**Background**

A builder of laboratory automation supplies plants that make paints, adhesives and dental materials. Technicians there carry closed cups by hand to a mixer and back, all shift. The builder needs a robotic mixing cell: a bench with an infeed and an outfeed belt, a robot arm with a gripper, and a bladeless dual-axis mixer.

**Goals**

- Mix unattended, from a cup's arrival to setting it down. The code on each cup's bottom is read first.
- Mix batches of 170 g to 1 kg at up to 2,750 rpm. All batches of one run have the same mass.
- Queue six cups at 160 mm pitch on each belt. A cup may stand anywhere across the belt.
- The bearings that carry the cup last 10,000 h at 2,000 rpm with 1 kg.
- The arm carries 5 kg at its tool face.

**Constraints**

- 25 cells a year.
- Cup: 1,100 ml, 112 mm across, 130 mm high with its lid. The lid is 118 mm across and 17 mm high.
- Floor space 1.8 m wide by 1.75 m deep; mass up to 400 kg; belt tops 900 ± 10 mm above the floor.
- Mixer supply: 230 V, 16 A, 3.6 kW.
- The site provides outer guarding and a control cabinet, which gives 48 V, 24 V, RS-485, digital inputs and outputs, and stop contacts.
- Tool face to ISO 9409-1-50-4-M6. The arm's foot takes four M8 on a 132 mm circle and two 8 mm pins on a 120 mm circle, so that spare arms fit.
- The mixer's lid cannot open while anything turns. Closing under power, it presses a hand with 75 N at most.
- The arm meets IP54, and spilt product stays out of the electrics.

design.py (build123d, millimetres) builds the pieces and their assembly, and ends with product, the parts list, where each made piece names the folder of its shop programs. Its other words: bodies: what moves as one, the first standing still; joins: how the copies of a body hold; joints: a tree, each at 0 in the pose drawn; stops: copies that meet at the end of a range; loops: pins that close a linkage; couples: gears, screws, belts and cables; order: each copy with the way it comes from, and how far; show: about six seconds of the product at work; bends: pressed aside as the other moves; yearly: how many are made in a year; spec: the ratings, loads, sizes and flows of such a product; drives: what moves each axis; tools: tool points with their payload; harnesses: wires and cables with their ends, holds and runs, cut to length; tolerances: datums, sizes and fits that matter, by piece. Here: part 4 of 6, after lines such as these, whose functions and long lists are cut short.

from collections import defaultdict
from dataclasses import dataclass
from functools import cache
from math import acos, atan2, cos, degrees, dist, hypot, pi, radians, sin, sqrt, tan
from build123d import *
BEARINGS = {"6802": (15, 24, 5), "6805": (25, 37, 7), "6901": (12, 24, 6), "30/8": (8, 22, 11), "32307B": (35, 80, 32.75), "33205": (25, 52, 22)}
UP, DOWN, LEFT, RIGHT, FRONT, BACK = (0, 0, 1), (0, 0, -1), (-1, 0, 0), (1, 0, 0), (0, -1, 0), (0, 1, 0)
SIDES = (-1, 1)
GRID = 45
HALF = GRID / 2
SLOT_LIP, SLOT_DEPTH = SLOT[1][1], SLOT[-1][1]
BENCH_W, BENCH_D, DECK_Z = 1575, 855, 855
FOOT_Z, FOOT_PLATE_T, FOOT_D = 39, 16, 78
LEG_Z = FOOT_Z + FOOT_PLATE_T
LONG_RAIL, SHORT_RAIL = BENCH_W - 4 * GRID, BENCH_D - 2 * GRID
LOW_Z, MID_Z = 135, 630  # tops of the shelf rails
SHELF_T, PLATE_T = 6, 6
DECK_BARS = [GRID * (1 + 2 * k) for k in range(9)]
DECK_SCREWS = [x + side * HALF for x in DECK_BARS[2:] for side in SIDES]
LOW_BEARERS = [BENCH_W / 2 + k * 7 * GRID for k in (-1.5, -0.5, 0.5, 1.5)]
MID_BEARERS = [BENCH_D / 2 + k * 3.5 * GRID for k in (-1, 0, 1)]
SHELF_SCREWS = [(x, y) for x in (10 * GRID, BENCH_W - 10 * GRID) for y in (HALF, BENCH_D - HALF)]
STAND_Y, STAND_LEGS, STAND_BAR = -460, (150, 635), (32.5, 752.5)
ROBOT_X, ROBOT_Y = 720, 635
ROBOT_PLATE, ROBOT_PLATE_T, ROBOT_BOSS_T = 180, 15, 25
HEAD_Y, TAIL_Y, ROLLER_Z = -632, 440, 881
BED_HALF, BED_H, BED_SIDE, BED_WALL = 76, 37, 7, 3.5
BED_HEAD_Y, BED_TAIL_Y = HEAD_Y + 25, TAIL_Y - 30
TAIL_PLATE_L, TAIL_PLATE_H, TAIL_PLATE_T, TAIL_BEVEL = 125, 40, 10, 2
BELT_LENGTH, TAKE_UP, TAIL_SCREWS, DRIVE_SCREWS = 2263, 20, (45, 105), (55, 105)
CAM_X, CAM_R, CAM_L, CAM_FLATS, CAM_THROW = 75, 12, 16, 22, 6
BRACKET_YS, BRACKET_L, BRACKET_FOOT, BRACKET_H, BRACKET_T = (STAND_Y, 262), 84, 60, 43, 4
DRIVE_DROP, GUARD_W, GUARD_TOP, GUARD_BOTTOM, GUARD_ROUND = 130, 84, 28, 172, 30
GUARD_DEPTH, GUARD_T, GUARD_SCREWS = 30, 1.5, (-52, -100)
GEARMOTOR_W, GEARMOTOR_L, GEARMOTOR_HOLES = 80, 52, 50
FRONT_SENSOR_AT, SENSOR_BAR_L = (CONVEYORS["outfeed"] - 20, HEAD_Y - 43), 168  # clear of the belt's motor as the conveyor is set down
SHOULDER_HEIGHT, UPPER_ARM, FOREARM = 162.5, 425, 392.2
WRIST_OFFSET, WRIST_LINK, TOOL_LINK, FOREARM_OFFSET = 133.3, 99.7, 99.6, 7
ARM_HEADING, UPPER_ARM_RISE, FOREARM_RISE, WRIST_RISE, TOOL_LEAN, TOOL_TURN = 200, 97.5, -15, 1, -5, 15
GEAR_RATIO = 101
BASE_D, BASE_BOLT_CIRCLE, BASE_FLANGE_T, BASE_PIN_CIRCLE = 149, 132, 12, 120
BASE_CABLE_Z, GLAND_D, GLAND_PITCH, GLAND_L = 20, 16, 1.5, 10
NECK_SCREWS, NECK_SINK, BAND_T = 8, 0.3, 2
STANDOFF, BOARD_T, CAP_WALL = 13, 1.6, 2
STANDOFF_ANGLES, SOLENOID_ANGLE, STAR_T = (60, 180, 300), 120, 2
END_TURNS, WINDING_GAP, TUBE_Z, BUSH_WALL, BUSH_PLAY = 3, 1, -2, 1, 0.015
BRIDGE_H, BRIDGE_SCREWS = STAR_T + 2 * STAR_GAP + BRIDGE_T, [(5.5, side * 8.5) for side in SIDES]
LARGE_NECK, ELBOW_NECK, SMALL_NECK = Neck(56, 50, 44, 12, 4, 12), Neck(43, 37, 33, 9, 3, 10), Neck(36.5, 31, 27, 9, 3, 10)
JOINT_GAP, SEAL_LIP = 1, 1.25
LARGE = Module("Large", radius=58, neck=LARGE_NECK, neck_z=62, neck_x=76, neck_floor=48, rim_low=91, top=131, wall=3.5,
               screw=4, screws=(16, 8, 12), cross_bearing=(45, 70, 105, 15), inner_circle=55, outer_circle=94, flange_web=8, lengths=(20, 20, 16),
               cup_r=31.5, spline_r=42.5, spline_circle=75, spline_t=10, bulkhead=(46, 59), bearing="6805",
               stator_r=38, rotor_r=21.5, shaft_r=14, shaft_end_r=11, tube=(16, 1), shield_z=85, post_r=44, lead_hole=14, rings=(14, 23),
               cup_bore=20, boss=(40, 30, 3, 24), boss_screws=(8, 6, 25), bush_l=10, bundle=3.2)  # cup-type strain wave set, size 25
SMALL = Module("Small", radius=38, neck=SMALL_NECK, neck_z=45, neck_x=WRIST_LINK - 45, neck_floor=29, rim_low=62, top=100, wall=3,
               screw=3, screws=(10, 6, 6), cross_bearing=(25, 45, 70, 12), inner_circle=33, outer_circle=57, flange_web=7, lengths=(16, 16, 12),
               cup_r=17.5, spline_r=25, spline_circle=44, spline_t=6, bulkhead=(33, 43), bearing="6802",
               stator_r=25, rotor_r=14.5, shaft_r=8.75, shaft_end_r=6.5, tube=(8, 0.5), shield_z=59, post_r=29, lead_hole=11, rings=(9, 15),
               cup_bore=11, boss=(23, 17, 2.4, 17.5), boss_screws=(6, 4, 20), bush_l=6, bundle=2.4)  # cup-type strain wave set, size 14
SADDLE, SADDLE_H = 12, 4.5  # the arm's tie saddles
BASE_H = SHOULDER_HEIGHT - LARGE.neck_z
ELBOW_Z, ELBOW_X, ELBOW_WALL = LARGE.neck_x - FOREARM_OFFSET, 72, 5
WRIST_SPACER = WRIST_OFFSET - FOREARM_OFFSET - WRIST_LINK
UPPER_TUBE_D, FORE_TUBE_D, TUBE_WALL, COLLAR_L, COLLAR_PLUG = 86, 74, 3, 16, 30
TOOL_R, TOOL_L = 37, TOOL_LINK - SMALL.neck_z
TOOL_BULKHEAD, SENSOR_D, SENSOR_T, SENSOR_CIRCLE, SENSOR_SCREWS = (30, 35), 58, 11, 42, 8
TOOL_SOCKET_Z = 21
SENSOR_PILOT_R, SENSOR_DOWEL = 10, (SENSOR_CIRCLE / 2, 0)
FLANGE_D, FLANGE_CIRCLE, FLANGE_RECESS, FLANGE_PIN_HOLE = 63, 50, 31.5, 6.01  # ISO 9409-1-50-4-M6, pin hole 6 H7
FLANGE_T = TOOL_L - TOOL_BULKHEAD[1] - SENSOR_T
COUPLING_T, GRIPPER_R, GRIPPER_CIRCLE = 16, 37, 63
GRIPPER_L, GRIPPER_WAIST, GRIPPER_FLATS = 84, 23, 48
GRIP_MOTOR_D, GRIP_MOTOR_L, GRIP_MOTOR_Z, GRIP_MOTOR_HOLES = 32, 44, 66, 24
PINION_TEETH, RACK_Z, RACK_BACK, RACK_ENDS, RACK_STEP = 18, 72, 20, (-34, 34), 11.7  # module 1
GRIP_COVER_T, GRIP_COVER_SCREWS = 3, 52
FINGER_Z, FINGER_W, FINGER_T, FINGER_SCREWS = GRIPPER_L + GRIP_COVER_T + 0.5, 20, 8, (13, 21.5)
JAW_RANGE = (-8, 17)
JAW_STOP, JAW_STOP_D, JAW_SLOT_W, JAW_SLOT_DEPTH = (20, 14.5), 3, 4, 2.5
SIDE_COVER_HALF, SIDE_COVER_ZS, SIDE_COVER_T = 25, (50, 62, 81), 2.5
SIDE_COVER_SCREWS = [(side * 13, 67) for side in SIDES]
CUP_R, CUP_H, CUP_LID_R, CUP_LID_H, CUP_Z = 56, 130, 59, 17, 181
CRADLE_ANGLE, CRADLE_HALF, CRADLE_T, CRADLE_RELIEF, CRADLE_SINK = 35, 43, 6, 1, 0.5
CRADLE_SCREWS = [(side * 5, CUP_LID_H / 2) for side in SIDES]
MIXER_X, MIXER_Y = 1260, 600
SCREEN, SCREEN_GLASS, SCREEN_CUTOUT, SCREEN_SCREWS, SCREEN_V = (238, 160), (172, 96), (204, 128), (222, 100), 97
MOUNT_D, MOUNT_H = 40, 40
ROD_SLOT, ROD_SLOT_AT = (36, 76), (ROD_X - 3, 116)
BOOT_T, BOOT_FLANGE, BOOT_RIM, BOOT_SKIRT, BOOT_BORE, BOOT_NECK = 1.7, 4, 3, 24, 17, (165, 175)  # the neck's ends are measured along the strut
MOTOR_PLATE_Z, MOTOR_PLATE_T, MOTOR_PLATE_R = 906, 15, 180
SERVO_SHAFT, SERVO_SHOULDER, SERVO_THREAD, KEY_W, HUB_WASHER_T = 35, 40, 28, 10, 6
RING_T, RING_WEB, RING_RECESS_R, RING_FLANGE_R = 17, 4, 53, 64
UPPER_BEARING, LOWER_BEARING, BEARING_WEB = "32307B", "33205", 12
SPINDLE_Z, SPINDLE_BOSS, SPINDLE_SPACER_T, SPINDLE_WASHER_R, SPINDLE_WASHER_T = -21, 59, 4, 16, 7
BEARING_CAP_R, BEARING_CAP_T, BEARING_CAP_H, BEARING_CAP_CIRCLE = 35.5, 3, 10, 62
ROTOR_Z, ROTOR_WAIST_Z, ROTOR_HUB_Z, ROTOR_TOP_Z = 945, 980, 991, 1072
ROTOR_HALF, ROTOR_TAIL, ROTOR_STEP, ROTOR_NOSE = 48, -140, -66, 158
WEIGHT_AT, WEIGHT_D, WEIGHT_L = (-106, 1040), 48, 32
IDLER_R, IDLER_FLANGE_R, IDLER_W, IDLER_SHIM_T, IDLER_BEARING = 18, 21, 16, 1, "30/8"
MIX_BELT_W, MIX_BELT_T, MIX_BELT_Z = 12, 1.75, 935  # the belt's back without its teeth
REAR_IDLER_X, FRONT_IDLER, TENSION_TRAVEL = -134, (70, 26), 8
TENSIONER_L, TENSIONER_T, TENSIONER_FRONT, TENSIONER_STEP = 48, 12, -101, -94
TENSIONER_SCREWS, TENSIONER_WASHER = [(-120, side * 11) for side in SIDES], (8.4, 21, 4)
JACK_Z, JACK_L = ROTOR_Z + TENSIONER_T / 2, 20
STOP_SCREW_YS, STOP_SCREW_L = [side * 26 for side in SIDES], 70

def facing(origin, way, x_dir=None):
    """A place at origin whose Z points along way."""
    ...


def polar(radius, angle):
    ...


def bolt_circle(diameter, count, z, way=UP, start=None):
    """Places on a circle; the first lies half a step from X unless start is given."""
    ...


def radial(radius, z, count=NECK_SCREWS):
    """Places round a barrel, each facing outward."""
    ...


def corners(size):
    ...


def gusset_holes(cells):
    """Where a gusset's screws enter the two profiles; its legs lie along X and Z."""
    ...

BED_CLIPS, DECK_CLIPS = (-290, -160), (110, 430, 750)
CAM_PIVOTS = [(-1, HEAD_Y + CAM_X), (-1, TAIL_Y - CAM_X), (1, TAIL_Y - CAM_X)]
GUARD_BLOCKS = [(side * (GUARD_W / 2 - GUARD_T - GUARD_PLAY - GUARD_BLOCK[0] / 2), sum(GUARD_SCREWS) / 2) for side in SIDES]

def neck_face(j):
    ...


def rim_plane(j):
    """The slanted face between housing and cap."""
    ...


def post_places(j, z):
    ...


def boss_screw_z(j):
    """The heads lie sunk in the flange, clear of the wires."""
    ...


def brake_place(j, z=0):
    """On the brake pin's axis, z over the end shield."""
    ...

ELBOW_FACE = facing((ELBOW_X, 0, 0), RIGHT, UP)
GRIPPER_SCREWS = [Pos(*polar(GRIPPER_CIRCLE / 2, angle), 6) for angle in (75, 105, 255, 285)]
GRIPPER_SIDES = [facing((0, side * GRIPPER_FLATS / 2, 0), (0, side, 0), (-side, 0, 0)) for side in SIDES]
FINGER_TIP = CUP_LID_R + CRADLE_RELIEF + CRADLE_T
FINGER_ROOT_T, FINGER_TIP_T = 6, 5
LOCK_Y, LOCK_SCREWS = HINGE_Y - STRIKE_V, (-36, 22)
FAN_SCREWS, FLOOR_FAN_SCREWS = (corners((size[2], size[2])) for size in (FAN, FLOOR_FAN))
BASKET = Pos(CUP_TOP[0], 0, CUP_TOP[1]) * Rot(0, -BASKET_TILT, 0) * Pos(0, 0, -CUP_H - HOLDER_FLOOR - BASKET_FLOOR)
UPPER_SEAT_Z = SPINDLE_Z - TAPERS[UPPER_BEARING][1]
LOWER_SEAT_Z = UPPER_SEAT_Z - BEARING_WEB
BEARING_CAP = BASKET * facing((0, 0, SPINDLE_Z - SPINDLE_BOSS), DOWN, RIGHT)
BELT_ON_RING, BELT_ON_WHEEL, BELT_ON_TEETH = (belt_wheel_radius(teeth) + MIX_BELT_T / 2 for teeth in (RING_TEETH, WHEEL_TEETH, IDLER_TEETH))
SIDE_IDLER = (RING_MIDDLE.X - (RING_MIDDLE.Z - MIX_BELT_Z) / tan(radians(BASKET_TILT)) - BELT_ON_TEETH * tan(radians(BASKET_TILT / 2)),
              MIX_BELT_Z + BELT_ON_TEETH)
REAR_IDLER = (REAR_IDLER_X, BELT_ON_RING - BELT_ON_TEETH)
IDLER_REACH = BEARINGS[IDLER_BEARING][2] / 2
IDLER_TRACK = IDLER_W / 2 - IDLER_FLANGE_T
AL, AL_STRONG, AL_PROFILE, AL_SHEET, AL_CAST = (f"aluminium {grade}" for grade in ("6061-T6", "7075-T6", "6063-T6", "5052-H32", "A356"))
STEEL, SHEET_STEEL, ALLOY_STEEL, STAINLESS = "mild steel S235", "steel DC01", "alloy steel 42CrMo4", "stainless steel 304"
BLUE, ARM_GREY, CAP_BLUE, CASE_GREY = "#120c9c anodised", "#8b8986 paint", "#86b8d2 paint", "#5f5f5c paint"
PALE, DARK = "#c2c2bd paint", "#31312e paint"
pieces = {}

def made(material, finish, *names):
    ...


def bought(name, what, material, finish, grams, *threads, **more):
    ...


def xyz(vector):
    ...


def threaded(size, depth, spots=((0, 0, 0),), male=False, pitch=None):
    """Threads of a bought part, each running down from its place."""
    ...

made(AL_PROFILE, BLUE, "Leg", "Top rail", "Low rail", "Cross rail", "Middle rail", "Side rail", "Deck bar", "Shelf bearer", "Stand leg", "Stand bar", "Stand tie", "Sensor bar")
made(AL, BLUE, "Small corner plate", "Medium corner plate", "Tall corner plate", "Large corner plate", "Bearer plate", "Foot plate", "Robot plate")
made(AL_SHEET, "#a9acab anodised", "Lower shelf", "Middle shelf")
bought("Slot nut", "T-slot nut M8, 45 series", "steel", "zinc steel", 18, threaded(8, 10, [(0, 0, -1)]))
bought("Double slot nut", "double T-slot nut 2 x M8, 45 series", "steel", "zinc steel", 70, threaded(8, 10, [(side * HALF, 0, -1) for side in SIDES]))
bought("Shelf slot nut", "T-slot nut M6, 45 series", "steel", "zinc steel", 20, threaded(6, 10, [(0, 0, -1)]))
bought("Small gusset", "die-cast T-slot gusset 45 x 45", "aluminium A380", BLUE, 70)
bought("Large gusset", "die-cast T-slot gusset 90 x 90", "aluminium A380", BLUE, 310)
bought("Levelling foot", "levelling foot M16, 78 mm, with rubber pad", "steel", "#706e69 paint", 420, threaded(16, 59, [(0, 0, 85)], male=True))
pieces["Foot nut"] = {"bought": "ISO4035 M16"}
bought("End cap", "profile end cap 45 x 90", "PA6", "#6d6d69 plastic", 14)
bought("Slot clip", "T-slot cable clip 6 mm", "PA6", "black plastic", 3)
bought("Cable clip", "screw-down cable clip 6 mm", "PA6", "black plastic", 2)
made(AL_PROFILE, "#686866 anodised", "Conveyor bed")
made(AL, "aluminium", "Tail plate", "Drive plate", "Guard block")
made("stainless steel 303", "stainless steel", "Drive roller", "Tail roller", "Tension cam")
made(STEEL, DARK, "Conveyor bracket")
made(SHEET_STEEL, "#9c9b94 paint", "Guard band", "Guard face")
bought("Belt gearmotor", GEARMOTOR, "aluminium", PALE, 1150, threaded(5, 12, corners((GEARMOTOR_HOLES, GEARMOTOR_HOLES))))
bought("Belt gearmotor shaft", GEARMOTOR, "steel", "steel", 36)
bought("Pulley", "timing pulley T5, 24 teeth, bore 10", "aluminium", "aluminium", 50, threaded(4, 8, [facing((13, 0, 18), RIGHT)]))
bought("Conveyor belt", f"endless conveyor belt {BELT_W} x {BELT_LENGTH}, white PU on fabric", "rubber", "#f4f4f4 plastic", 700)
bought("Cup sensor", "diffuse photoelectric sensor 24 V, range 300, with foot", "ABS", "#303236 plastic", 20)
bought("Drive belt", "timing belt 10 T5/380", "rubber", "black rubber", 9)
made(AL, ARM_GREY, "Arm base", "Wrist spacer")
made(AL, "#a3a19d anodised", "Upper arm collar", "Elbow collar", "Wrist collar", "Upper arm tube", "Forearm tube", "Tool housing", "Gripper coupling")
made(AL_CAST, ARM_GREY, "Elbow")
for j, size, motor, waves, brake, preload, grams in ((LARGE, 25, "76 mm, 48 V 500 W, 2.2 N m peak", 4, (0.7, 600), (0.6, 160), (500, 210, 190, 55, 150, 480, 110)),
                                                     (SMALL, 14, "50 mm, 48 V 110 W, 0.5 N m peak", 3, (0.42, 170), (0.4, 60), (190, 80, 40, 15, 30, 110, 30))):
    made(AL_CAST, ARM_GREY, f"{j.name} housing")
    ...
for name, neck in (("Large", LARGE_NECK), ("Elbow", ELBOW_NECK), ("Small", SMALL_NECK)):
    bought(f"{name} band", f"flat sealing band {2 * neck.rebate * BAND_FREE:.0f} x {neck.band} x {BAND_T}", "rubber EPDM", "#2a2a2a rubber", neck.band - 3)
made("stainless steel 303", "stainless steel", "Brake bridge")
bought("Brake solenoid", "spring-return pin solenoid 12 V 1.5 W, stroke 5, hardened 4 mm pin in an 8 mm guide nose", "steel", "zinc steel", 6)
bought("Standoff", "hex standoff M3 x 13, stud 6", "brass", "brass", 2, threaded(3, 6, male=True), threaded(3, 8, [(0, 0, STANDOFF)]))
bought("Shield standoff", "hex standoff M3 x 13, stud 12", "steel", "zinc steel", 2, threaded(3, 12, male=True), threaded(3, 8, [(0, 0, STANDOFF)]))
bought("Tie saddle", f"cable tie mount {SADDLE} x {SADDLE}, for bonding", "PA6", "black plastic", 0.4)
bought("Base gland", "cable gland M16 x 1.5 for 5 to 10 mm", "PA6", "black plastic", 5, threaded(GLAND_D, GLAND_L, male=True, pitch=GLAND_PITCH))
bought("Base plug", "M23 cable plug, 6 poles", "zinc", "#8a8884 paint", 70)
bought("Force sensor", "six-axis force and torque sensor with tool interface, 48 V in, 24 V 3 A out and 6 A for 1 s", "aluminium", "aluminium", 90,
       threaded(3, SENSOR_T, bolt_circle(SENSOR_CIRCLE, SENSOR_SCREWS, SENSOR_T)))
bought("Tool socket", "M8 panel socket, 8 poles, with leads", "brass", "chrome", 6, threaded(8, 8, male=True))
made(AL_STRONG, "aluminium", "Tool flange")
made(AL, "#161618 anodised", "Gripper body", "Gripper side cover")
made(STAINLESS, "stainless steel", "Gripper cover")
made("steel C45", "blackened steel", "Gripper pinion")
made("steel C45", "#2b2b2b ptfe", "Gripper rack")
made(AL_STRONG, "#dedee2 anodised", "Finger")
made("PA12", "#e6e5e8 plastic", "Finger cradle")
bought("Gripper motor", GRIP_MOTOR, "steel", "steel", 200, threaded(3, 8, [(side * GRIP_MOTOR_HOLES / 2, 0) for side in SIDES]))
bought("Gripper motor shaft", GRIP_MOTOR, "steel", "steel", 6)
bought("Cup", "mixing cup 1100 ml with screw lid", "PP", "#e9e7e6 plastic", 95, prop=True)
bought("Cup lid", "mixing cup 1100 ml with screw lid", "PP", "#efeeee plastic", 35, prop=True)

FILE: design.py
made(SHEET_STEEL, CASE_GREY, "Hood", "Left hood side", "Right hood side", "Mouth ring", "Console", "Fascia", "Service panel", "Vent grille")
made(STEEL, DARK, "Chassis plate", "Side frame", "Nose tab", "Motor plate", "Guard drum", "Drum foot", "Drum cover")
made(STEEL, CASE_GREY, "Lid stop")
made("foam", "black rubber", "Chamber seal")  # closed-cell NBR, self-adhesive
made("PC", "#f6f6f8 plastic", "Lid pane")
made("FR4", "green", "Interlock board")
made("acetal (POM)", "#e6e5ea plastic", "Lid liner", "Cup holder")
made(AL, "#77766f anodised", "Lid front plate", "Lid rear plate")
made(AL, "aluminium", "Rod lug", "Lid lug", "Post", "Idler", "Toothed idler", "Rotor cover", "Bearing cap")
pieces["Toothed idler"]["set"] = True
made(AL_STRONG, "aluminium", "Rotor arm", "Tension frame", "Ring gear", "Basket")
made("steel C45", "blackened steel", "Counterweight", "Stationary wheel", "Spindle spacer", "Spindle washer")
made("stainless steel 303", "stainless steel", "Short idler spacer", "Long idler spacer")

made(STAINLESS, "stainless steel", "Trim weight", "Idler flange")
made(ALLOY_STEEL, "blackened steel", "Spindle")
SERVO = "servo motor 230 V 3 kW, 10.5 N m at 2750 rpm, 180 flange, sealed keyed shaft for 2 kN radial, with absolute safety encoder and 24 V holding brake"
HINGE = "butt hinge 46 x 60, stainless"
PANEL_PC, STOP = "touchscreen computer 7 inch, 24 V 10 W", "emergency stop switch 22 mm, two NC contacts"
# The actuator pulls with 50 N at most: by estimate enough to start the open lid against the gas spring and its seals' friction, and too little to hurt a finger as it shuts.
# The lid lifts by hand without power, and reopens if the locks don't report it shut in time.
ACTUATOR = "in-line linear actuator 24 V 20 W, IP65, 45 mm/s, stroke 60, with settable end switches, rod magnet and an anti-pinch clutch: 400 N pushing, 50 N pulling"
GAS_SPRING = "gas spring 60 N, stroke 60"
bought("Blanking plug", "blanking plug 12", "PA6", "#3a3a3a plastic", 1)
bought("Touchscreen", PANEL_PC, "ABS", "#7d7977 plastic", 800, threaded(4, 7, [facing((x, y, 0), DOWN) for x, y in corners(SCREEN_SCREWS)]))
bought("Touchscreen glass", PANEL_PC, "glass", "#d3ccbc plastic", 80)
bought("Stop switch", STOP, "PA6", "#444444 plastic", 35, threaded(22, 14, male=True, pitch=1))
bought("Stop button", STOP, "PA6", "#d23540 plastic", 10)
bought("Stop legend", "yellow legend disc 60 mm", "PVC", "#dcd030 plastic", 3)
bought("Stop nut", "panel nut M22 x 1", "PA6", "black plastic", 3, threaded(22, 6, [(0, 0, 6)], pitch=1))
bought("Link socket", "M12 panel socket, 12 poles, with a header at its back", "brass", "chrome", 20, threaded(16, 12, male=True, pitch=1.5))
bought("Socket nut", "panel nut M16 x 1.5", "brass", "chrome", 5, threaded(16, 4, [(0, 0, 4)], pitch=1.5))
bought("Mains inlet", "locking power inlet 230 V 32 A with filter, 20 A two-pole circuit breaker as switch and fuse, and shrouded screw terminals", "PA6", "black plastic", 190)
bought("Hinge fixed leaf", HINGE, "stainless steel", "stainless steel", 45)
bought("Hinge moving leaf", HINGE, "stainless steel", "stainless steel", 40)
bought("Strike pin", "lock strike pin M5", "stainless steel", "stainless steel", 18, threaded(5, 7, [(0, 0, 7)], male=True))
bought("Lid lock", "guard lock 24 V 4 W, spring to lock and power to release, with monitoring contact", "PA6", "black plastic", 120, threaded(4, 10, [(0, y) for y in LOCK_SCREWS]))
bought("Rod pivot", "shoulder screw ISO 7379 6 x 10, M5", "steel", "blackened steel", 6, threaded(5, 9.5, male=True))
bought("Lid actuator", ACTUATOR, "aluminium", "aluminium", 380)
bought("Lid actuator rod", ACTUATOR, "stainless steel", "chrome", 70)
bought("Lid switch", "magnetic cylinder switch 24 V, PNP, normally open, with clip for an 18 mm tube", "PA6", "black plastic", 6)
for hand in ("Left", "Right"):
    bought(f"{hand} rod boot", f"pleated lever gaiter for a {ROD_SLOT[1]} x {ROD_SLOT[0]} slot, {BOOT_BORE} neck", "rubber NBR", "black rubber", 35)
bought("Gas spring", GAS_SPRING, "steel", "black paint", 150)
bought("Gas spring rod", GAS_SPRING, "steel", "chrome", 70)
bought("Rubber mount", "rubber mount 40 x 40, M8 both ends", "rubber NR", "black rubber", 110, threaded(8, 12, [(0, 0, MOUNT_H), facing((0, 0, 0), DOWN)]))
bought("Isolator", "rubber isolator 40 x 40, M8 stud and nut", "rubber NR", "black rubber", 115, threaded(8, 12, [(0, 0, MOUNT_H)]), threaded(8, 16, male=True))
bought("Servo motor", SERVO, "aluminium", "black paint", 20000)
bought("Servo shaft", SERVO, "steel", "steel", 1500, threaded(12, SERVO_THREAD, [(0, 0, ROTOR_HUB_Z - MOTOR_PLATE_Z - 1)]))
bought("Shaft key", "parallel key DIN 6885 A 10 x 8 x 36", "steel", "steel", 21)
bought("Hub washer", "shaft end washer 13 x 48 x 6", "steel", "zinc steel", 79)
bought("Weight nut", "all-metal lock nut ISO 7042 M12", "steel", "zinc steel", 17, threaded(12, 12, [(0, 0, 12)]))
bought("Servo controller", "servo drive 230 V 3 kW with active power factor correction, safe stop 1, safe brake output, two safe standstill contacts, RS-485 and its own fan", "aluminium", "#303236 paint", 2300)
bought("Safety relay", "two-channel emergency stop relay 24 V 3 W, monitored reset, four NO contacts, on DIN rail", "PA6", "#dcd030 plastic", 360)
bought("Vibration sensor", "vibration transmitter 24 V, 4 to 20 mA for 0 to 50 mm/s, M6 stud, with lead", "stainless steel", "stainless steel", 110, threaded(6, 7, male=True))
bought("Power supply", "enclosed power supply 230 V to 24 V 120 W", "aluminium", "aluminium", 350)
bought("Brake resistor", "brake resistor 40 ohm 150 W with thermal cut-out", "aluminium", "aluminium", 420)
bought("Code reader", "2D code reader 24 V 3 W, RS-485", "aluminium", "#303236 paint", 150)
bought("Fan", "fan 60 x 25, 24 V 2 W, with M4 inserts", "PBT-GF30", "black plastic", 60, threaded(4, 12, [facing((x, y, 0), DOWN) for x, y in FAN_SCREWS]))
bought("Floor fan", "fan 92 x 38, 24 V 12 W, 180 m3/h, with finger guard and M4 inserts", "PBT-GF30", "black plastic", 210,
       threaded(4, 12, [facing((x, y, 0), DOWN) for x, y in FLOOR_FAN_SCREWS]))
bought("Basket belt", "high-power timing belt HTD 1595-5M-12", "rubber", "black rubber", 75)
bought("Idler circlip", "circlip DIN 472 22 x 1", "spring steel", "blackened steel", 1, flexible=True)
bought("Tensioner washer", "heavy washer DIN 7349 8.4 x 21 x 4", "steel", "zinc steel", 9)
bought("Idler shim", "shim washer 8 x 12 x 1", "steel", "steel", 0.5)
bought("Tie mount", "self-adhesive cable tie mount 19 x 19", "PA6", "black plastic", 0.7)
bought("Chassis grommet", "snap bushing 18 / 15 for 6 mm plate", "PA6", "black plastic", 1)
bought("Earth washer", "serrated lock washer DIN 6798 A 5.3", "steel", "zinc steel", 0.4)
bought("Panel washer", "serrated lock washer DIN 6798 A 4.3", "steel", "zinc steel", 0.2)
bought("Cover shim", "self-adhesive shim washer 5 x 12 x 0.8", STAINLESS, "stainless steel", 0.6)
bought("Earth stud", "weld stud ISO 13918 PT M5 x 10", "mild steel", "copper", 1.5, threaded(5, 9, [(0, 0, 10)], male=True))
pieces["Earth screw"] = {"bought": "ISO7380 M5x8"}
pieces["Nut"] = {"bought": "ISO4032 M5"}
for which, grams in (("inner", (6, 500, 145)), ("outer", (14, 300, 75))):
    bought(f"Idler bearing {which}", "double-row ball bearing 30/8-2RS C3, 8 x 22 x 11", "steel", "steel", grams[0])
    bought(f"Spindle bearing {which}", "tapered roller bearing 32307 B, 35 x 80 x 32.75, C 115 kN, with a face seal on its cone", "steel", "steel", grams[1])
    bought(f"Lower spindle bearing {which}", "tapered roller bearing 33205, 25 x 52 x 22, C 58 kN", "steel", "steel", grams[2])
    for code in ("6802", "6805", "6901"):
        pieces[f"Bearing {code} {which}"] = {"bought": f"BEARING {code}"}


# ---------------------------------------------------------------- Assembly: places, bodies, joins and order
# Every screw in the arm, in the mixer's drive and in the pulleys goes in with medium threadlocker.
places, bodies = defaultdict(list), defaultdict(list, frame=[])
joins, joints, stops, couples, loops, bends, drives, harnesses = [], [], [], [], [], [], [], []
STANDARDS = {"Cap": "ISO4762", "Button": "ISO7380", "Sunk": "ISO10642", "Set": "ISO4026", "Hex": "ISO4017"}


class Group:
    """Pieces that are put together in order. Places and ways are given in the group's own frame."""
    count = 0

    def __init__(self, name, frame=Location(), body="frame"):
        Group.count += 1
        self.name, self.frame, self.body, self.steps = f"{name} {Group.count}", frame, body, []

    def point(self, *at):
        return xyz((self.frame * Pos(*at)).position)

    def way(self, way, place=Location()):
        return xyz((self.frame * place * Pos(*way)).position - (self.frame * place).position)

    def copy(self, name, place, body=None):
        places[name].append(self.frame * place)
        copy = f"{name}-{len(places[name])}"
        bodies[body or self.body].append(copy)
        return copy

    def step(self, copies, way, travel):
        self.steps.append({"put": copies, "from": way, "travel": travel} if self.steps else {"put": copies})

    def put(self, name, place=Location(), way=UP, travel=60, body=None, **held):
        """held: the kind of join and the copy that it is made with, such as glue=housing."""
        copy = self.copy(name, place, body)
        self.step([copy], self.way(way), travel)
        joins.extend([copy, other, kind] for kind, other in held.items())
        return copy

    def unit(self, parts, way=UP, travel=60):
        """The parts (name, place, body) of one bought unit go in together."""
        copies = [self.copy(*part) for part in parts]
        self.step(copies, self.way(way), travel)
        return copies

    def along_axes(self, name, spots, travel, way=UP, body=None):
        """Copies that each come in along an axis of their own."""
        by_way = defaultdict(list)
        for spot in spots:
            by_way[tuple(self.way(way, spot))].append(self.copy(name, spot, body))
        for direction, copies in by_way.items():
            self.step(copies, list(direction), travel)
        return [copy for copies in by_way.values() for copy in copies]

    def screws(self, kind, size, length, spots, body=None, travel=None, way=UP):
        name = f"{kind} screw M{size}x{length}"
        pieces[name] = {"bought": f"{STANDARDS[kind]} M{size}x{length}", "finish": "blackened steel" if size == 8 else "zinc steel"}
        return self.along_axes(name, spots, travel or length + 12, way, body)

    def dowels(self, diameter, length, spots, seat=None):
        pieces[f"Dowel {diameter}x{length}"] = {"bought": f"ISO2338 {diameter}x{length}"}
        dowels = self.along_axes(f"Dowel {diameter}x{length}", spots, length + 5)
        joins.extend([dowel, seat, "press"] for dowel in dowels if seat)
        return dowels

    def bearing(self, name, place, inner_body, outer_body=None, way=UP, travel=60, shaft=None, seat=None):
        rings = self.unit([(f"{name} inner", place, inner_body), (f"{name} outer", place, outer_body)], way, travel)
        joins.extend([ring, other, "press"] for ring, other in zip(rings, (shaft, seat)) if other)
        return rings

    def in_place(self, name, place, how, body=None):
        self.steps.append({"put": [self.copy(name, place, body)], "in_place": how})
        return self.steps[-1]["put"][0]

    def fit(self, group, way=UP, travel=100):
        self.steps.append({"group": group.name, "steps": group.steps})
        self.steps.append({"put": [f"@{group.name}"], **({"from": self.way(way), "travel": travel} if len(self.steps) > 1 else {})})


def hinge(name, on, moves, group, at, axis, **more):
    joints.append({"name": name, "type": "hinge", "on": on, "moves": moves, "at": group.point(*at), "axis": group.way(axis), **more})


class Bar(Group):
    """A profile that takes its T-nuts from one end before it is built in."""
    every = []

    def __init__(self, name, start, along, wide, length, cells):
        super().__init__(name.lower(), facing(start, along, wide))
        self.length, self.cells, self.profile = length, cells, self.put(name)
        Bar.every.append(self)

    def holds(self, place):
        x, y, z = (self.frame.inverse() * place * Pos(0, 0, -SLOT_LIP)).position
        return abs(x) < self.cells * HALF and abs(y) < HALF and 0 < z < self.length


slot_nuts = []


def bolt_to_slots(group, spots, grip, nut="Slot nut", kind="Button", size=8, length=16, travel=None):
    """Screws a thickness of grip down at places on the faces of profiles."""
    for spot in spots:
        bar = next(bar for bar in Bar.every if bar.holds(spot))
        local = Plane(bar.frame.inverse() * spot)
        slot_nuts.append((bar, nut, facing(local.origin, local.z_dir, UP)))
    offsets = (-HALF, HALF) if nut == "Double slot nut" else (0,)
    group.screws(kind, size, length, [bar.frame * place * Pos(x, 0, grip) for bar, _, place in slot_nuts[-len(spots):] for x in offsets], travel=travel)


def fit_gusset(group, cells, corner, along, up):
    place = facing(corner, up, along)
    group.put("Small gusset" if cells == 1 else "Large gusset", place, Vector(along) + up, 40)
    for hole in gusset_holes(cells):
        bolt_to_slots(group, [place * hole], PLATE_T, travel=17)


def fit_bearer_plate(group, at, along, travel=30):
    place = facing(at, DOWN, along)
    group.put("Bearer plate", place, DOWN, travel)
    bolt_to_slots(group, [place, place * Pos(0, GRID)], PLATE_T, travel=travel)


def fit_foot(group, x, y, along):
    under = facing((x, y, LEG_Z), DOWN, along)
    group.put("Foot plate", under, DOWN, 20)
    group.screws("Sunk", 6, 30, [under * Pos(side * HALF, 0, FOOT_PLATE_T) for side in SIDES])
    foot = Group("foot", group.frame * Pos(x, y, 0))
    foot.put("Levelling foot")
    foot.put("Foot nut", facing((0, 0, FOOT_Z), DOWN))
    group.fit(foot, DOWN, 50)


def fit_corner_plate(group, name, corner, inward, outward, leg, rail):
    normal = Vector(inward).cross(Vector(DOWN))
    group.put(name, facing(Vector(corner) + Vector(outward) * PLATE_T * (normal.dot(Vector(outward)) < 0), normal, inward), outward, 30)
    spots = [(leg * GRID - HALF, (rail + 1) * GRID), ((leg + 1) * GRID, HALF)]
    bolt_to_slots(group, [facing(Vector(corner) + Vector(inward) * u - (0, 0, v), outward) for u, v in spots], PLATE_T, "Double slot nut")


def build_bench(cell):
    ends, sides = ((0, RIGHT, LEFT), (BENCH_W, LEFT, RIGHT)), ((0, BACK, FRONT), (BENCH_D, FRONT, BACK))
    rail_ys, rail_xs = (HALF, BENCH_D - HALF), (HALF, BENCH_W - HALF)
    for y in rail_ys:
        cell.fit(Bar("Low rail", (2 * GRID, y, LOW_Z - HALF), RIGHT, BACK, LONG_RAIL, 1))
    for x in LOW_BEARERS:
        cell.fit(Bar("Cross rail", (x, GRID, LOW_Z - HALF), BACK, RIGHT, SHORT_RAIL, 1))
        for y, along in zip(rail_ys, (LEFT, RIGHT)):
            fit_bearer_plate(cell, (x, y, LOW_Z - GRID), along)
    for x, inward, _ in ends:
        for y in rail_ys:
            cell.fit(Bar("Leg", (x + inward[0] * GRID, y, LEG_Z), UP, RIGHT, DECK_Z - LEG_Z, 2), -Vector(inward))
            fit_gusset(cell, 1, (x + inward[0] * 2 * GRID, y, LOW_Z - GRID), inward, DOWN)
    for x, (_, _, outward) in zip(rail_xs, ends):
        cell.fit(Bar("Cross rail", (x, GRID, LOW_Z - HALF), BACK, RIGHT, SHORT_RAIL, 1), outward)
        for y, inward, _ in sides:
            fit_gusset(cell, 1, (x, y + inward[1] * GRID, LOW_Z - GRID), inward, DOWN)
    cell.put("Lower shelf", Pos(0, 0, LOW_Z), UP, DECK_Z)
    bolt_to_slots(cell, [Pos(x, y, LOW_Z) for x, y in SHELF_SCREWS], SHELF_T, "Shelf slot nut", "Sunk", 6)
    for x in rail_xs:
        cell.fit(Bar("Side rail", (x, GRID, MID_Z - GRID), BACK, UP, SHORT_RAIL, 2), UP, 350)
    for y in rail_ys:
        cell.fit(Bar("Middle rail", (2 * GRID, y, MID_Z - GRID), RIGHT, UP, LONG_RAIL, 2), UP, 350)
    for x, along_x, out_x in ends:
        for y, along_y, out_y in sides:
            fit_corner_plate(cell, "Large corner plate", (x, y, MID_Z), along_x, out_y, 2, 2)
            fit_corner_plate(cell, "Tall corner plate", (x, y, MID_Z), along_y, out_x, 1, 2)
    for y in MID_BEARERS:
        cell.fit(Bar("Shelf bearer", (GRID, y, MID_Z - GRID), RIGHT, UP, BENCH_W - 2 * GRID, 2))
        for x, along in zip(rail_xs, (BACK, FRONT)):
            fit_bearer_plate(cell, (x, y, MID_Z - 2 * GRID), along)
    cell.put("Middle shelf", Pos(0, 0, MID_Z), UP, 250)
    bolt_to_slots(cell, [Pos(x, y, MID_Z) for x, y in SHELF_SCREWS], SHELF_T, "Shelf slot nut", "Sunk", 6)
    for y in rail_ys:
        cell.fit(Bar("Top rail", (2 * GRID, y, DECK_Z - HALF), RIGHT, UP, LONG_RAIL, 1))
    cell.fit(Bar("Side rail", (DECK_BARS[0], GRID, DECK_Z - HALF), BACK, RIGHT, SHORT_RAIL, 2))
    cell.fit(Bar("Cross rail", (rail_xs[1], GRID, DECK_Z - HALF), BACK, RIGHT, SHORT_RAIL, 1))
    for x, along_x, out_x in ends:
        for y, along_y, out_y in sides:
            fit_corner_plate(cell, "Medium corner plate", (x, y, DECK_Z), along_x, out_y, 2, 1)
            fit_corner_plate(cell, "Small corner plate", (x, y, DECK_Z), along_y, out_x, 1, 1)
            fit_foot(cell, x + along_x[0] * GRID, y + along_y[1] * HALF, RIGHT)
    cell.fit(Bar("Side rail", (DECK_BARS[1], GRID, DECK_Z - HALF), BACK, RIGHT, SHORT_RAIL, 2))
    for y, along in zip(rail_ys, (LEFT, RIGHT)):
        fit_bearer_plate(cell, (DECK_BARS[1] + HALF, y, DECK_Z - GRID), along, 120)
    for x in DECK_BARS[2:]:
        cell.fit(Bar("Deck bar", (x, GRID, DECK_Z - HALF), BACK, RIGHT, SHORT_RAIL, 2))
    cell.screws("Cap", 6, 50, [facing((x, y + inward[1] * SLOT_DEPTH, DECK_Z - HALF), outward) for y, inward, outward in sides for x in DECK_SCREWS])


def build_stand(cell):
    stand = Group("stand")
    left, right = STAND_LEGS[0] + HALF, STAND_LEGS[1] - HALF
    stand.fit(Bar("Stand tie", (left, STAND_Y, LEG_Z + HALF), RIGHT, BACK, right - left, 2))
    for x, face, inward in zip(STAND_LEGS, (left, right), (RIGHT, LEFT)):
        stand.fit(Bar("Stand leg", (x, STAND_Y, LEG_Z), UP, BACK, DECK_Z - GRID - LEG_Z, 2), -Vector(inward))
        fit_gusset(stand, 2, (face, STAND_Y, LEG_Z + GRID), inward, UP)
        fit_foot(stand, x, STAND_Y, BACK)
    bar = Bar("Stand bar", (STAND_BAR[0], STAND_Y, DECK_Z - HALF), RIGHT, BACK, STAND_BAR[1] - STAND_BAR[0], 2)
    stand.fit(bar)
    for x, side in zip(STAND_LEGS, SIDES):
        fit_gusset(stand, 2, (x + side * HALF, STAND_Y, DECK_Z - GRID), (side, 0, 0), DOWN)
    for x, outward in zip(STAND_BAR, (LEFT, RIGHT)):
        stand.put("End cap", facing((x, STAND_Y, DECK_Z - HALF), outward, BACK), outward, 20, press=bar.profile)
    x, face = FRONT_SENSOR_AT[0], STAND_Y - GRID
    stand.fit(Bar("Sensor bar", (x, face, DECK_Z - HALF), FRONT, RIGHT, SENSOR_BAR_L, 1), FRONT)
    fit_gusset(stand, 1, (x - HALF, face, DECK_Z - HALF), LEFT, FRONT)
    cell.fit(stand, FRONT)


belt_cables = {}


def build_conveyor(cell, name, x):
    """The group's origin lies on the middle of the belt, at the height of the rollers."""
    belt = Group(name, Pos(x, 0, ROLLER_Z))
    head, tail, motor = f"{name} head roller", f"{name} tail roller", f"{name} motor"
    belt.put("Conveyor bed", facing((0, BED_TAIL_Y, 0), FRONT, RIGHT))
    outers, rollers = {}, {}
    for y, body, piece in ((HEAD_Y, head, "Drive roller"), (TAIL_Y, tail, "Tail roller")):
        rollers[y] = belt.put(piece, facing((0, y, 0), RIGHT), body=body)
        for side in SIDES:
            outers[y, side] = belt.bearing("Bearing 6901", facing((side * BED_HALF, y, 0), (side, 0, 0)), body, way=(side, 0, 0), shaft=rollers[y])[1]
    band = belt.put("Conveyor belt", facing((0, HEAD_Y, 0), RIGHT, BACK), LEFT, 200)
    for (y, side), outer in outers.items():
        place = facing((side * BED_HALF, y, 0), (side, 0, 0), BACK if y == HEAD_Y else FRONT)
        driven = (y, side) == (HEAD_Y, 1)
        if driven:
            belt.put("Drive plate", place, RIGHT, press=outer)
        else:
            belt.put("Tail plate", place, (side, 0, 0))
        belt.screws("Button", 6, 16, [place * Pos(d, 0, TAIL_PLATE_T) for d in (DRIVE_SCREWS if driven else TAIL_SCREWS)])
    cams = [facing((side * BED_HALF, y, CAM_THROW / 2), (side, 0, 0), DOWN) for side, y in CAM_PIVOTS]
    belt.along_axes("Tension cam", cams, 30)
    belt.screws("Button", 6, 25, [cam * Pos(CAM_THROW, 0, CAM_L) for cam in cams])

    drive = Group(name, belt.frame * facing((BED_HALF, HEAD_Y, 0), RIGHT, BACK))
    drive.steps = belt.steps
    for side, (u, v) in zip(SIDES, GUARD_BLOCKS):
        drive.put("Guard block", Pos(u, v, TAIL_PLATE_T))
        drive.screws("Sunk", 4, 20, [facing((u, v + k * 12, 0), DOWN) for k in SIDES])
    case, shaft = drive.unit([("Belt gearmotor", Pos(0, -DRIVE_DROP), None), ("Belt gearmotor shaft", Pos(0, -DRIVE_DROP), motor)], DOWN)
    drive.screws("Button", 5, 20, [Pos(u, v - DRIVE_DROP, TAIL_PLATE_T) for u, v in corners((GEARMOTOR_HOLES, GEARMOTOR_HOLES))])
    pulleys = []
    for v, body in ((0, head), (-DRIVE_DROP, motor)):
        pulleys.append(drive.put("Pulley", Pos(0, v, TAIL_PLATE_T + 2), body=body))
        drive.screws("Set", 4, 6, [facing((11, v, TAIL_PLATE_T + 20), RIGHT)], body)
    timing = drive.in_place("Drive belt", Pos(0, 0, TAIL_PLATE_T + 9) * Rot(0, 0, -90), "wound")  # endless: it goes over the flanges while the motor is slid up
    guard = Group("guard", drive.frame)
    rim = guard.put("Guard band", Pos(0, 0, TAIL_PLATE_T + GUARD_DEPTH / 2) * Rot(-90, 0, 0))
    guard.put("Guard face", Pos(0, 0, TAIL_PLATE_T + GUARD_DEPTH), weld=rim)  # TIG
    drive.fit(guard, UP, 50)
    drive.screws("Button", 4, 10, [facing((side * GUARD_W / 2, v, TAIL_PLATE_T + GUARD_DEPTH / 2), (side, 0, 0)) for side in SIDES for v in GUARD_SCREWS])

    for y in BRACKET_YS:
        for side in SIDES:
            belt.put("Conveyor bracket", facing((side * BED_HALF, y, DECK_Z - ROLLER_Z), UP, (side, 0, 0)), (side, 0, 0))
            belt.screws("Button", 6, 12, [facing((side * (BED_HALF + BRACKET_T), y + k * HALF, 0), (side, 0, 0)) for k in SIDES])
    clips = []
    for y in BED_CLIPS:
        clips.append(belt.put("Cable clip", facing((BED_HALF, y, 0), RIGHT, BACK), RIGHT, 20))
        belt.screws("Button", 6, 12, [facing((BED_HALF + 3, y, 0), RIGHT)])
    cell.fit(belt, UP, 250)
    slots = [round((x + side * 2.5 * GRID - HALF) / GRID) * GRID + HALF for side in SIDES]
    bolt_to_slots(cell, [Pos(u, BRACKET_YS[1], DECK_Z) for u in slots], BRACKET_T, "Double slot nut")
    bolt_to_slots(cell, [Pos(u, STAND_Y + side * HALF, DECK_Z) for u in slots for side in SIDES], BRACKET_T)
    for y in DECK_CLIPS:
        place = facing((slots[1] - GRID, y, DECK_Z - GRID), DOWN, BACK)
        clips.append(cell.put("Slot clip", place, DOWN, 20, snap=next(bar.profile for bar in Bar.every if bar.holds(place))))
    belt_cables[name] = case, clips

    hinge(name, "frame", motor, belt, (BED_HALF, HEAD_Y, -DRIVE_DROP), LEFT)
    hinge(head, "frame", head, belt, (0, HEAD_Y, 0), LEFT)
    hinge(tail, "frame", tail, belt, (0, TAIL_Y, 0), LEFT)
    couples.append({"follows": head, "drive": name, "between": pulleys, "belt": timing})
    couples.append({"follows": tail, "drive": head, "between": [rollers[TAIL_Y], rollers[HEAD_Y]], "belt": band})
    drives.append({"joint": name, "by": [case, shaft], "rated": 1.7, "peak": 3, "speed": 900, "brake": False})


AXES = ["base", "shoulder", "elbow", "wrist 1", "wrist 2", "wrist 3"]
LINKS = ["frame", "shoulder link", "upper arm", "forearm", "wrist 1 link", "wrist 2 link", "tool"]
MODULES = [LARGE] * 3 + [SMALL] * 3
RATINGS = {LARGE: (105, 150), SMALL: (14, 28)}  # N m at the joint: rated, within the reducer's limit on average torque, and peak
FLIP = Rot(180, 0, 0)
ARM_BASE = Pos(ROBOT_X, ROBOT_Y, DECK_Z + ROBOT_BOSS_T)
BASE_PLUG = ARM_BASE * facing((205, 45, -40), (0.1, 0.4, -1))
ELBOW_BEND = UPPER_ARM_RISE - FOREARM_RISE


def arm_frames():
    """Where the six modules, the elbow and the tool end lie."""
    ahead, beside = Vector(*polar(1, ARM_HEADING)), Vector(*polar(1, ARM_HEADING - 90))
    upper, fore, wrist, tool = (ahead * cos(radians(rise)) + (0, 0, sin(radians(rise))) for rise in (UPPER_ARM_RISE, FOREARM_RISE, WRIST_RISE, WRIST_RISE - 90))
    shoulder = ARM_BASE.position + (0, 0, SHOULDER_HEIGHT)
    elbow = shoulder + upper * UPPER_ARM
    first = elbow + fore * FOREARM
    second = first + beside * WRIST_OFFSET
    third = second + wrist * WRIST_LINK
    tool = tool * cos(radians(TOOL_LEAN)) + beside * sin(radians(TOOL_LEAN))
    frames = [facing(shoulder - (0, 0, LARGE.neck_z), UP, beside), facing(shoulder + beside * LARGE.neck_x, beside, upper),
              facing(elbow + beside * LARGE.neck_x, beside, -upper), facing(first + beside * (FOREARM_OFFSET + SMALL.neck_z), -beside, -fore),
              facing(second + wrist * SMALL.neck_z, -wrist, -beside), facing(third + tool * SMALL.neck_z, -tool, -wrist)]
    return frames, facing(elbow + beside * FOREARM_OFFSET, beside, fore), facing(frames[5].position, tool, wrist) * Rot(0, 0, TOOL_TURN)


JOINT_FRAMES, ELBOW, TOOL = arm_frames()
# The sockets that the six output flanges sit in
SOCKETS = [ARM_BASE * Pos(0, 0, BASE_H), JOINT_FRAMES[0] * neck_face(LARGE), ELBOW * Pos(0, 0, ELBOW_Z),
           JOINT_FRAMES[4] * neck_face(SMALL) * Pos(0, 0, WRIST_SPACER), JOINT_FRAMES[5] * neck_face(SMALL), TOOL * FLIP]
GRIPPER = TOOL * Pos(0, 0, TOOL_L + COUPLING_T)
saddles = defaultdict(list)


def fit_saddle(group, place, on):
    """Bedded in epoxy."""
    saddles[group.body].append(group.put("Tie saddle", place, Plane(place).z_dir, 15, glue=on))


def on_bore(radius, z, along):
    return facing((sqrt(radius ** 2 - SADDLE ** 2 / 4), 0, z), LEFT, along)


def build_module(k):
    """Base and shoulder carry their housings round; the other four turn their flanges."""
    j, axis, spin = MODULES[k], AXES[k], f"{AXES[k]} rotor"
    case, output = (LINKS[k + 1], LINKS[k]) if k < 2 else (LINKS[k], LINKS[k + 1])
    unit = Group(f"{axis} module", JOINT_FRAMES[k], case)
    turned, ball, width = JOINT_FRAMES[k].inverse() * SOCKETS[k], f"Bearing {j.bearing}", BEARINGS[j.bearing][2]
    front, rear = j.bulkhead
    body = unit.put(f"{j.name} housing")
    inner, _ = unit.bearing(ball, Pos(0, 0, rear - width), spin, travel=90, seat=body)
    winding = unit.put(f"{j.name} stator", Pos(0, 0, j.stack_z - END_TURNS), travel=90, glue=body)
    armature = Group(spin, unit.frame, spin)
    shaft = armature.put(f"{j.name} rotor shaft", press=inner)
    magnets = armature.put(f"{j.name} rotor", Pos(0, 0, j.stack_z - 0.5), glue=shaft)
    armature.put(f"{j.name} tube bush", Pos(0, 0, j.shaft_top - j.bush_l), press=shaft)
    unit.fit(armature)
    unit.bearing(ball, Pos(0, 0, j.rear_bearing_z), spin, shaft=shaft)
    shield = Group("shield", unit.frame, case)
    shield.put(f"{j.name} preload spring", Pos(0, 0, j.rear_bearing_z + width), DOWN, 20, press=shield.put(f"{j.name} end shield"))
    unit.fit(shield)
    unit.along_axes("Shield standoff", post_places(j, j.shield_top), 50)

    unit.put(f"{j.name} circular spline", way=DOWN)
    unit.screws("Cap", j.screw, j.lengths[2], bolt_circle(j.spline_circle, j.screws[2], front - j.spline_t, DOWN))
    generator = unit.put(f"{j.name} wave generator", Pos(0, 0, front - j.spline_t), DOWN, body=spin, glue=shaft)  # retaining compound
    flexing = Group("flexspline", SOCKETS[k], output)
    cup = flexing.put(f"{j.name} flexspline")
    flexing.put(f"{j.name} clamp ring", Pos(0, 0, j.cup_floor), glue=cup)  # flange sealant: it keeps the grease in, and the ring in place until it is screwed
    unit.fit(flexing, DOWN)
    unit.unit([(f"{j.name} output bearing outer", Location(), case), (f"{j.name} output bearing inner", turned, output)], DOWN)
    unit.screws("Cap", j.screw, j.lengths[1], bolt_circle(j.outer_circle, j.screws[1], JOINT_GAP + j.screw + 0.4, DOWN))
    unit.put(f"{j.name} slide ring", way=DOWN, body=output)
    spigot_end = Group("output", SOCKETS[k], output)
    flange = spigot_end.put(f"{j.name} output flange")
    tube = spigot_end.put(f"{j.name} cable tube", Pos(0, 0, TUBE_Z), glue=flange)
    unit.fit(spigot_end, DOWN, 120)
    unit.screws("Cap", j.screw, j.lengths[0], [turned * spot for spot in bolt_circle(j.inner_circle, j.screws[0], -j.flange_web, DOWN)], output)
    unit.screws("Cap", *j.boss_screws[1:], [turned * spot for spot in bolt_circle(j.boss[1], j.boss_screws[0], boss_screw_z(j), DOWN)], output)

    unit.put(f"{j.name} brake star", Pos(0, 0, j.shield_top + 0.5), body=spin)
    unit.put(f"{j.name} wave washer", Pos(0, 0, j.shield_top + STAR_T + 0.5), body=spin)
    unit.put(f"{j.name} motor encoder", Pos(0, 0, j.shield_top + 3.5), body=spin)
    unit.put(f"{j.name} output encoder", Pos(0, 0, j.ring_z - 3), body=output, glue=tube)
    brake = Group("brake", unit.frame * brake_place(j), case)
    solenoid = brake.put("Brake solenoid", Pos(0, 0, BRIDGE_H), travel=20, glue=brake.put("Brake bridge"))  # retaining compound
    unit.fit(brake)
    unit.screws("Sunk", 3, 10, [brake_place(j, BRIDGE_H) * Pos(x, y) for x, y in BRIDGE_SCREWS], travel=50)
    driver = Group("driver", unit.frame, case)
    board = driver.put(f"{j.name} driver board", Pos(0, 0, j.board_z), solder=solenoid)  # its two leads only
    driver.put(f"{j.name} wire guide", Pos(0, 0, j.board_z), UP, 20, snap=board)
    unit.fit(driver)
    unit.along_axes("Standoff", post_places(j, j.board_z + BOARD_T), 30)
    if axis in ("base", "wrist 2", "wrist 3"):  # their necks hold the slack loop of the neighbouring joint
        fit_saddle(unit, facing((j.neck_floor, 9, j.shield_z - 10), RIGHT, UP), body)

    span = [-160 - ELBOW_BEND, 160 - ELBOW_BEND] if axis == "elbow" else [-360, 360]
    hinge(axis, LINKS[k], LINKS[k + 1], unit, (0, 0, j.gear_z / 2), UP if k < 2 else DOWN, range=span)
    hinge(spin, case, spin, unit, (0, 0, rear), DOWN)
    couples.append({"follows": spin, "drive": axis, "ratio": -GEAR_RATIO, "between": [generator, cup], "unit": True})
    drives.append({"joint": axis, "by": [winding, magnets], "rated": RATINGS[j][0], "peak": RATINGS[j][1], "speed": 180, "brake": True})
    return unit


def close_neck(cell, neck, face, body):
    """Screws a neck to the spigot in it, and stretches the band over the heads."""
    cell.screws("Sunk", neck.screw, neck.screw_length, [face * spot for spot in radial(neck.rebate - NECK_SINK, -neck.band / 2)], body)
    cell.in_place({LARGE_NECK: "Large band", ELBOW_NECK: "Elbow band", SMALL_NECK: "Small band"}[neck], face, "opened", body)


def build_link(tube, collars, necks, faces, body):
    link, ends = Group(body, faces[0], body), (Location(), faces[0].inverse() * faces[1])
    first = link.put(collars[0])
    pipe = link.put(tube, Pos(0, 0, COLLAR_L), glue=first)
    second = link.put(collars[1], ends[1], glue=pipe)
    for ring, neck, end in zip((first, second), necks, ends):
        fit_saddle(link, end * on_bore(neck.hole, 2 - neck.depth / 2, UP), ring)
    return link

def build_arm(cell):
    def outward(face):
        return Plane(face).z_dir

    plate = cell.put("Robot plate", Pos(ROBOT_X, ROBOT_Y, DECK_Z))
    bolt_to_slots(cell, [Pos(ROBOT_X + x, ROBOT_Y + y, DECK_Z) for x, y in corners((3 * GRID, 3 * GRID))], PLATE_T, kind="Cap")
    cell.dowels(8, 16, [ARM_BASE * spot for spot in bolt_circle(BASE_PIN_CIRCLE, 2, -10)], plate)
    cell.put("Arm base", ARM_BASE)
    cell.screws("Cap", 8, 30, [ARM_BASE * spot for spot in bolt_circle(BASE_BOLT_CIRCLE, 4, BASE_FLANGE_T)])
    cell.put("Base gland", ARM_BASE * facing((BASE_D / 2, 0, BASE_CABLE_Z), RIGHT), RIGHT)
    cell.put("Base plug", BASE_PLUG, UP, 80)
    necks = [frame * neck_face(j) for frame, j in zip(JOINT_FRAMES, MODULES)]
    for k in (0, 1):
        cell.fit(build_module(k), outward(SOCKETS[k]), 40)
        close_neck(cell, LARGE_NECK, SOCKETS[k], LINKS[k])
    cell.fit(build_link("Upper arm tube", ["Upper arm collar"] * 2, [LARGE_NECK] * 2, necks[1:3], "upper arm"), outward(necks[1]), 40)
    close_neck(cell, LARGE_NECK, necks[1], "upper arm")
    cell.fit(build_module(2), -outward(necks[2]), 40)
    close_neck(cell, LARGE_NECK, necks[2], "upper arm")
    cell.put("Elbow", ELBOW, -outward(ELBOW), 40, "forearm")
    close_neck(cell, LARGE_NECK, SOCKETS[2], "forearm")
    cell.fit(build_link("Forearm tube", ["Elbow collar", "Wrist collar"], [ELBOW_NECK, SMALL_NECK], [ELBOW * ELBOW_FACE, necks[3]], "forearm"), -outward(necks[3]), 40)
    close_neck(cell, ELBOW_NECK, ELBOW * ELBOW_FACE, "forearm")
    for k in (3, 4, 5):
        if k == 4:
            cell.put("Wrist spacer", necks[4], -outward(necks[4]), 40, LINKS[4])
            close_neck(cell, SMALL_NECK, SOCKETS[3], LINKS[4])
        cell.fit(build_module(k), -outward(necks[k]), 40)
        close_neck(cell, SMALL_NECK, necks[k], LINKS[k])
    cell.fit(build_tool_end(), outward(TOOL), 40)
    close_neck(cell, SMALL_NECK, SOCKETS[5], "tool")
    for k, (frame, j) in enumerate(zip(JOINT_FRAMES, MODULES)):
        case = LINKS[k + 1 if k < 2 else k]
        cell.put(f"{j.name} cap gasket", frame * rim_plane(j).location, outward(frame), 50, case, glue=f"{j.name} housing-{k % 3 + 1}")
        cell.put(f"{j.name} cap", frame, outward(frame), 50, case)
        cell.screws("Button", 3, 8, [frame * spot for spot in post_places(j, j.post_top + CAP_WALL)], case)
    cell.fit(build_gripper(), outward(TOOL), 40)
    cell.screws("Cap", 4, 16, [GRIPPER * spot for spot in GRIPPER_SCREWS], "tool", 120)


def build_tool_end():
    tool = Group("tool end", TOOL, "tool")
    near, far = TOOL_BULKHEAD
    body = tool.put("Tool housing")
    tool.dowels(3, 8, [Pos(*SENSOR_DOWEL, near)], body)
    tool.put("Tool socket", facing((-TOOL_R, 0, TOOL_SOCKET_Z), LEFT), LEFT, 20)
    tool.put("Force sensor", Pos(0, 0, far))
    tool.screws("Cap", 3, 10, bolt_circle(SENSOR_CIRCLE, SENSOR_SCREWS, near, DOWN))
    fit_saddle(tool, on_bore(SMALL_NECK.room, 19, BACK), body)
    flange = Group("tool flange", TOOL * Pos(0, 0, TOOL_L - FLANGE_T), "tool")
    flange.dowels(3, 8, [facing((*SENSOR_DOWEL, 5), DOWN)], flange.put("Tool flange"))
    tool.fit(flange)
    tool.screws("Cap", 3, 10, bolt_circle(SENSOR_CIRCLE, SENSOR_SCREWS, TOOL_L - 3.6))
    tool.dowels(6, 12, [Pos(0, FLANGE_CIRCLE / 2, TOOL_L - FLANGE_T)])
    tool.put("Gripper coupling", Pos(0, 0, TOOL_L))
    tool.screws("Cap", 6, 16, bolt_circle(FLANGE_CIRCLE, 4, TOOL_L + COUPLING_T - 7))
    return tool


def build_gripper():
    hand = Group("gripper", GRIPPER, "tool")
    pins = hand.dowels(JAW_STOP_D, 8, [Pos(side * JAW_STOP[0], side * JAW_STOP[1], RACK_Z - 6) for side in (1, -1)], hand.put("Gripper body"))
    hand.along_axes("Gripper side cover", GRIPPER_SIDES, 20)
    hand.screws("Sunk", 3, 8, [face * Pos(x, z, SIDE_COVER_T) for face in GRIPPER_SIDES for x, z in SIDE_COVER_SCREWS])
    motor = hand.unit([("Gripper motor", Pos(0, 0, GRIP_MOTOR_Z), "tool"), ("Gripper motor shaft", Pos(0, 0, GRIP_MOTOR_Z), "pinion")], DOWN, 100)
    hand.screws("Sunk", 3, 10, [Pos(side * GRIP_MOTOR_HOLES / 2, 0, RACK_Z) for side in SIDES])
    pinion = hand.put("Gripper pinion", Pos(0, 0, RACK_Z + 1) * Rot(0, 0, 90), body="pinion", glue=motor[1])  # retaining compound
    jaws = {"jaw": Location(), "second jaw": Rot(0, 0, 180)}
    racks = [hand.put("Gripper rack", turn, body=jaw) for jaw, turn in jaws.items()]
    hand.put("Gripper cover", Pos(0, 0, GRIPPER_L))
    hand.screws("Sunk", 3, 10, [Pos(side * GRIP_COVER_SCREWS / 2, 0, GRIPPER_L + GRIP_COVER_T) for side in SIDES])
    for (jaw, turn), rack, pin in zip(jaws.items(), racks, pins):
        finger = Group("finger", GRIPPER * turn, jaw)
        finger.put("Finger", Pos(0, 0, FINGER_Z))
        finger.put("Finger cradle", Pos(0, 0, CUP_Z), LEFT, 20)
        finger.screws("Sunk", 3, 10, [facing((FINGER_TIP - CRADLE_T + CRADLE_SINK, y, CUP_Z + z), LEFT) for y, z in CRADLE_SCREWS])
        hand.fit(finger)
        hand.screws("Cap", 4, 12, [turn * Pos(x, (RACK_STEP + RACK_BACK) / 2, FINGER_Z + FINGER_ROOT_T) for x in FINGER_SCREWS], jaw)
        stops.extend({"joint": jaw, "at": end, "between": [rack, pin]} for end in JAW_RANGE)
        joints.append({"name": jaw, "type": "slide", "on": "tool", "moves": jaw, "at": hand.point(0, 0, RACK_Z + 6), "axis": hand.way(RIGHT, turn), "range": list(JAW_RANGE)})
    per_degree = radians(PINION_TEETH / 2)
    hinge("gripper", "tool", "pinion", hand, (0, 0, GRIP_MOTOR_Z), DOWN, range=[int(travel / per_degree) for travel in JAW_RANGE])
    couples.extend({"follows": jaw, "drive": "gripper", "ratio": per_degree, "between": [rack, pinion]} for jaw, rack in zip(jaws, racks))
    # The peak puts 305 N into each rack. It cocks over 66 of guide, 111 from the lid, so a finger presses 195 N at a friction of 0.17, and 230 N on its PTFE coat.
    drives.append({"joint": "gripper", "by": motor, "rated": 2, "peak": 5.5, "speed": 480, "brake": True})  # the brake is its self-locking gear
    return hand


MIXER = Pos(MIXER_X, MIXER_Y, 0)
tie_mounts = {}


def fit_idler(rotor, seat, spacer, gap, length, toothed=True):
    """An idler on its bearing, screwed over a spacer to the face at seat."""
    body, width = f"idler {len(places['Idler circlip']) + 1}", 2 * IDLER_REACH
    rotor.along_axes(spacer, [seat], 30)
    wheel = Group("idler", rotor.frame * seat * Pos(0, 0, gap + width / 2), body)
    if toothed:
        rim = wheel.put("Toothed idler", way=DOWN, travel=20, stake=wheel.put("Idler flange", Pos(0, 0, IDLER_TRACK)))
    else:
        rim = wheel.put("Idler")
    wheel.bearing("Idler bearing", Pos(0, 0, -width / 2), "mixer rotor", seat=rim)
    wheel.put("Idler circlip", Pos(0, 0, width / 2), UP, 20, snap=rim)
    rotor.fit(wheel, Plane(seat).z_dir, 40)
    rotor.along_axes("Idler shim", [seat * Pos(0, 0, gap + width)], 20)
    rotor.screws("Button", 8, length, [seat * Pos(0, 0, gap + width + IDLER_SHIM_T)])
    hinge(body, "mixer rotor", body, wheel, (0, 0, 0), UP)


def build_rotor():
    rotor = Group("rotor", MIXER, "mixer rotor")
    axis, lower_seat = Plane(BASKET).z_dir, BASKET * Pos(0, 0, LOWER_SEAT_Z) * FLIP
    arm = rotor.put("Rotor arm")
    inner, _ = rotor.bearing("Spindle bearing", BASKET * Pos(0, 0, UPPER_SEAT_Z), "basket", way=axis, seat=arm)
    spindle = rotor.put("Spindle", BASKET, axis, 90, "basket", press=inner)
    rotor.put("Spindle spacer", BASKET * Pos(0, 0, LOWER_SEAT_Z), -axis, 40, "basket")
    rotor.bearing("Lower spindle bearing", lower_seat, "basket", way=-axis, shaft=spindle, seat=arm)
    washer = lower_seat * Pos(0, 0, BEARINGS[LOWER_BEARING][2])
    rotor.put("Spindle washer", washer, -axis, 20, "basket")
    rotor.screws("Sunk", 8, 20, [washer * Pos(0, 0, SPINDLE_WASHER_T)], "basket")
    rotor.put("Bearing cap", BEARING_CAP, -axis, 30)
    rotor.screws("Button", 4, 10, [BEARING_CAP * spot for spot in bolt_circle(BEARING_CAP_CIRCLE, 4, BEARING_CAP_T)])
    tensioner = Group("tensioner", MIXER, "mixer rotor")
    tensioner.put("Tension frame", Pos(0, 0, ROTOR_Z))
    tensioner.screws("Set", 5, JACK_L, [facing((TENSIONER_STEP - JACK_L, 0, JACK_Z), LEFT)], way=DOWN)
    rotor.fit(tensioner, DOWN)
    rotor.along_axes("Tensioner washer", [facing((x, y, ROTOR_Z), DOWN) for x, y in TENSIONER_SCREWS], 20)
    rotor.screws("Hex", 8, 30, [facing((x, y, ROTOR_Z - TENSIONER_WASHER[2]), DOWN) for x, y in TENSIONER_SCREWS])
    rotor.screws("Cap", 6, STOP_SCREW_L, [facing((TENSIONER_FRONT - TENSIONER_L, y, JACK_Z), LEFT) for y in STOP_SCREW_YS])
    for side in SIDES:
        fit_idler(rotor, facing((SIDE_IDLER[0], side * ROTOR_HALF, SIDE_IDLER[1]), (0, side, 0)), "Long idler spacer", BELT_ON_RING - ROTOR_HALF - IDLER_REACH, 35)
        for (x, y), length, toothed in ((REAR_IDLER, 25, True), (FRONT_IDLER, 30, False)):
            fit_idler(rotor, facing((x, side * y, ROTOR_Z), DOWN), "Short idler spacer", ROTOR_Z - MIX_BELT_Z - IDLER_REACH, length, toothed)
        rotor.put("Counterweight", facing((WEIGHT_AT[0], side * ROTOR_HALF, WEIGHT_AT[1]), (0, side, 0)), (0, side, 0))
    head, nut = (facing((WEIGHT_AT[0], side * (ROTOR_HALF + WEIGHT_L), WEIGHT_AT[1]), (0, side, 0)) for side in SIDES)
    rotor.screws("Cap", 12, 180, [head])
    rotor.along_axes("Weight nut", [nut], 30)
    rotor.put("Ring gear", BASKET * Pos(0, 0, -RING_T), axis, 40, "basket")
    return rotor
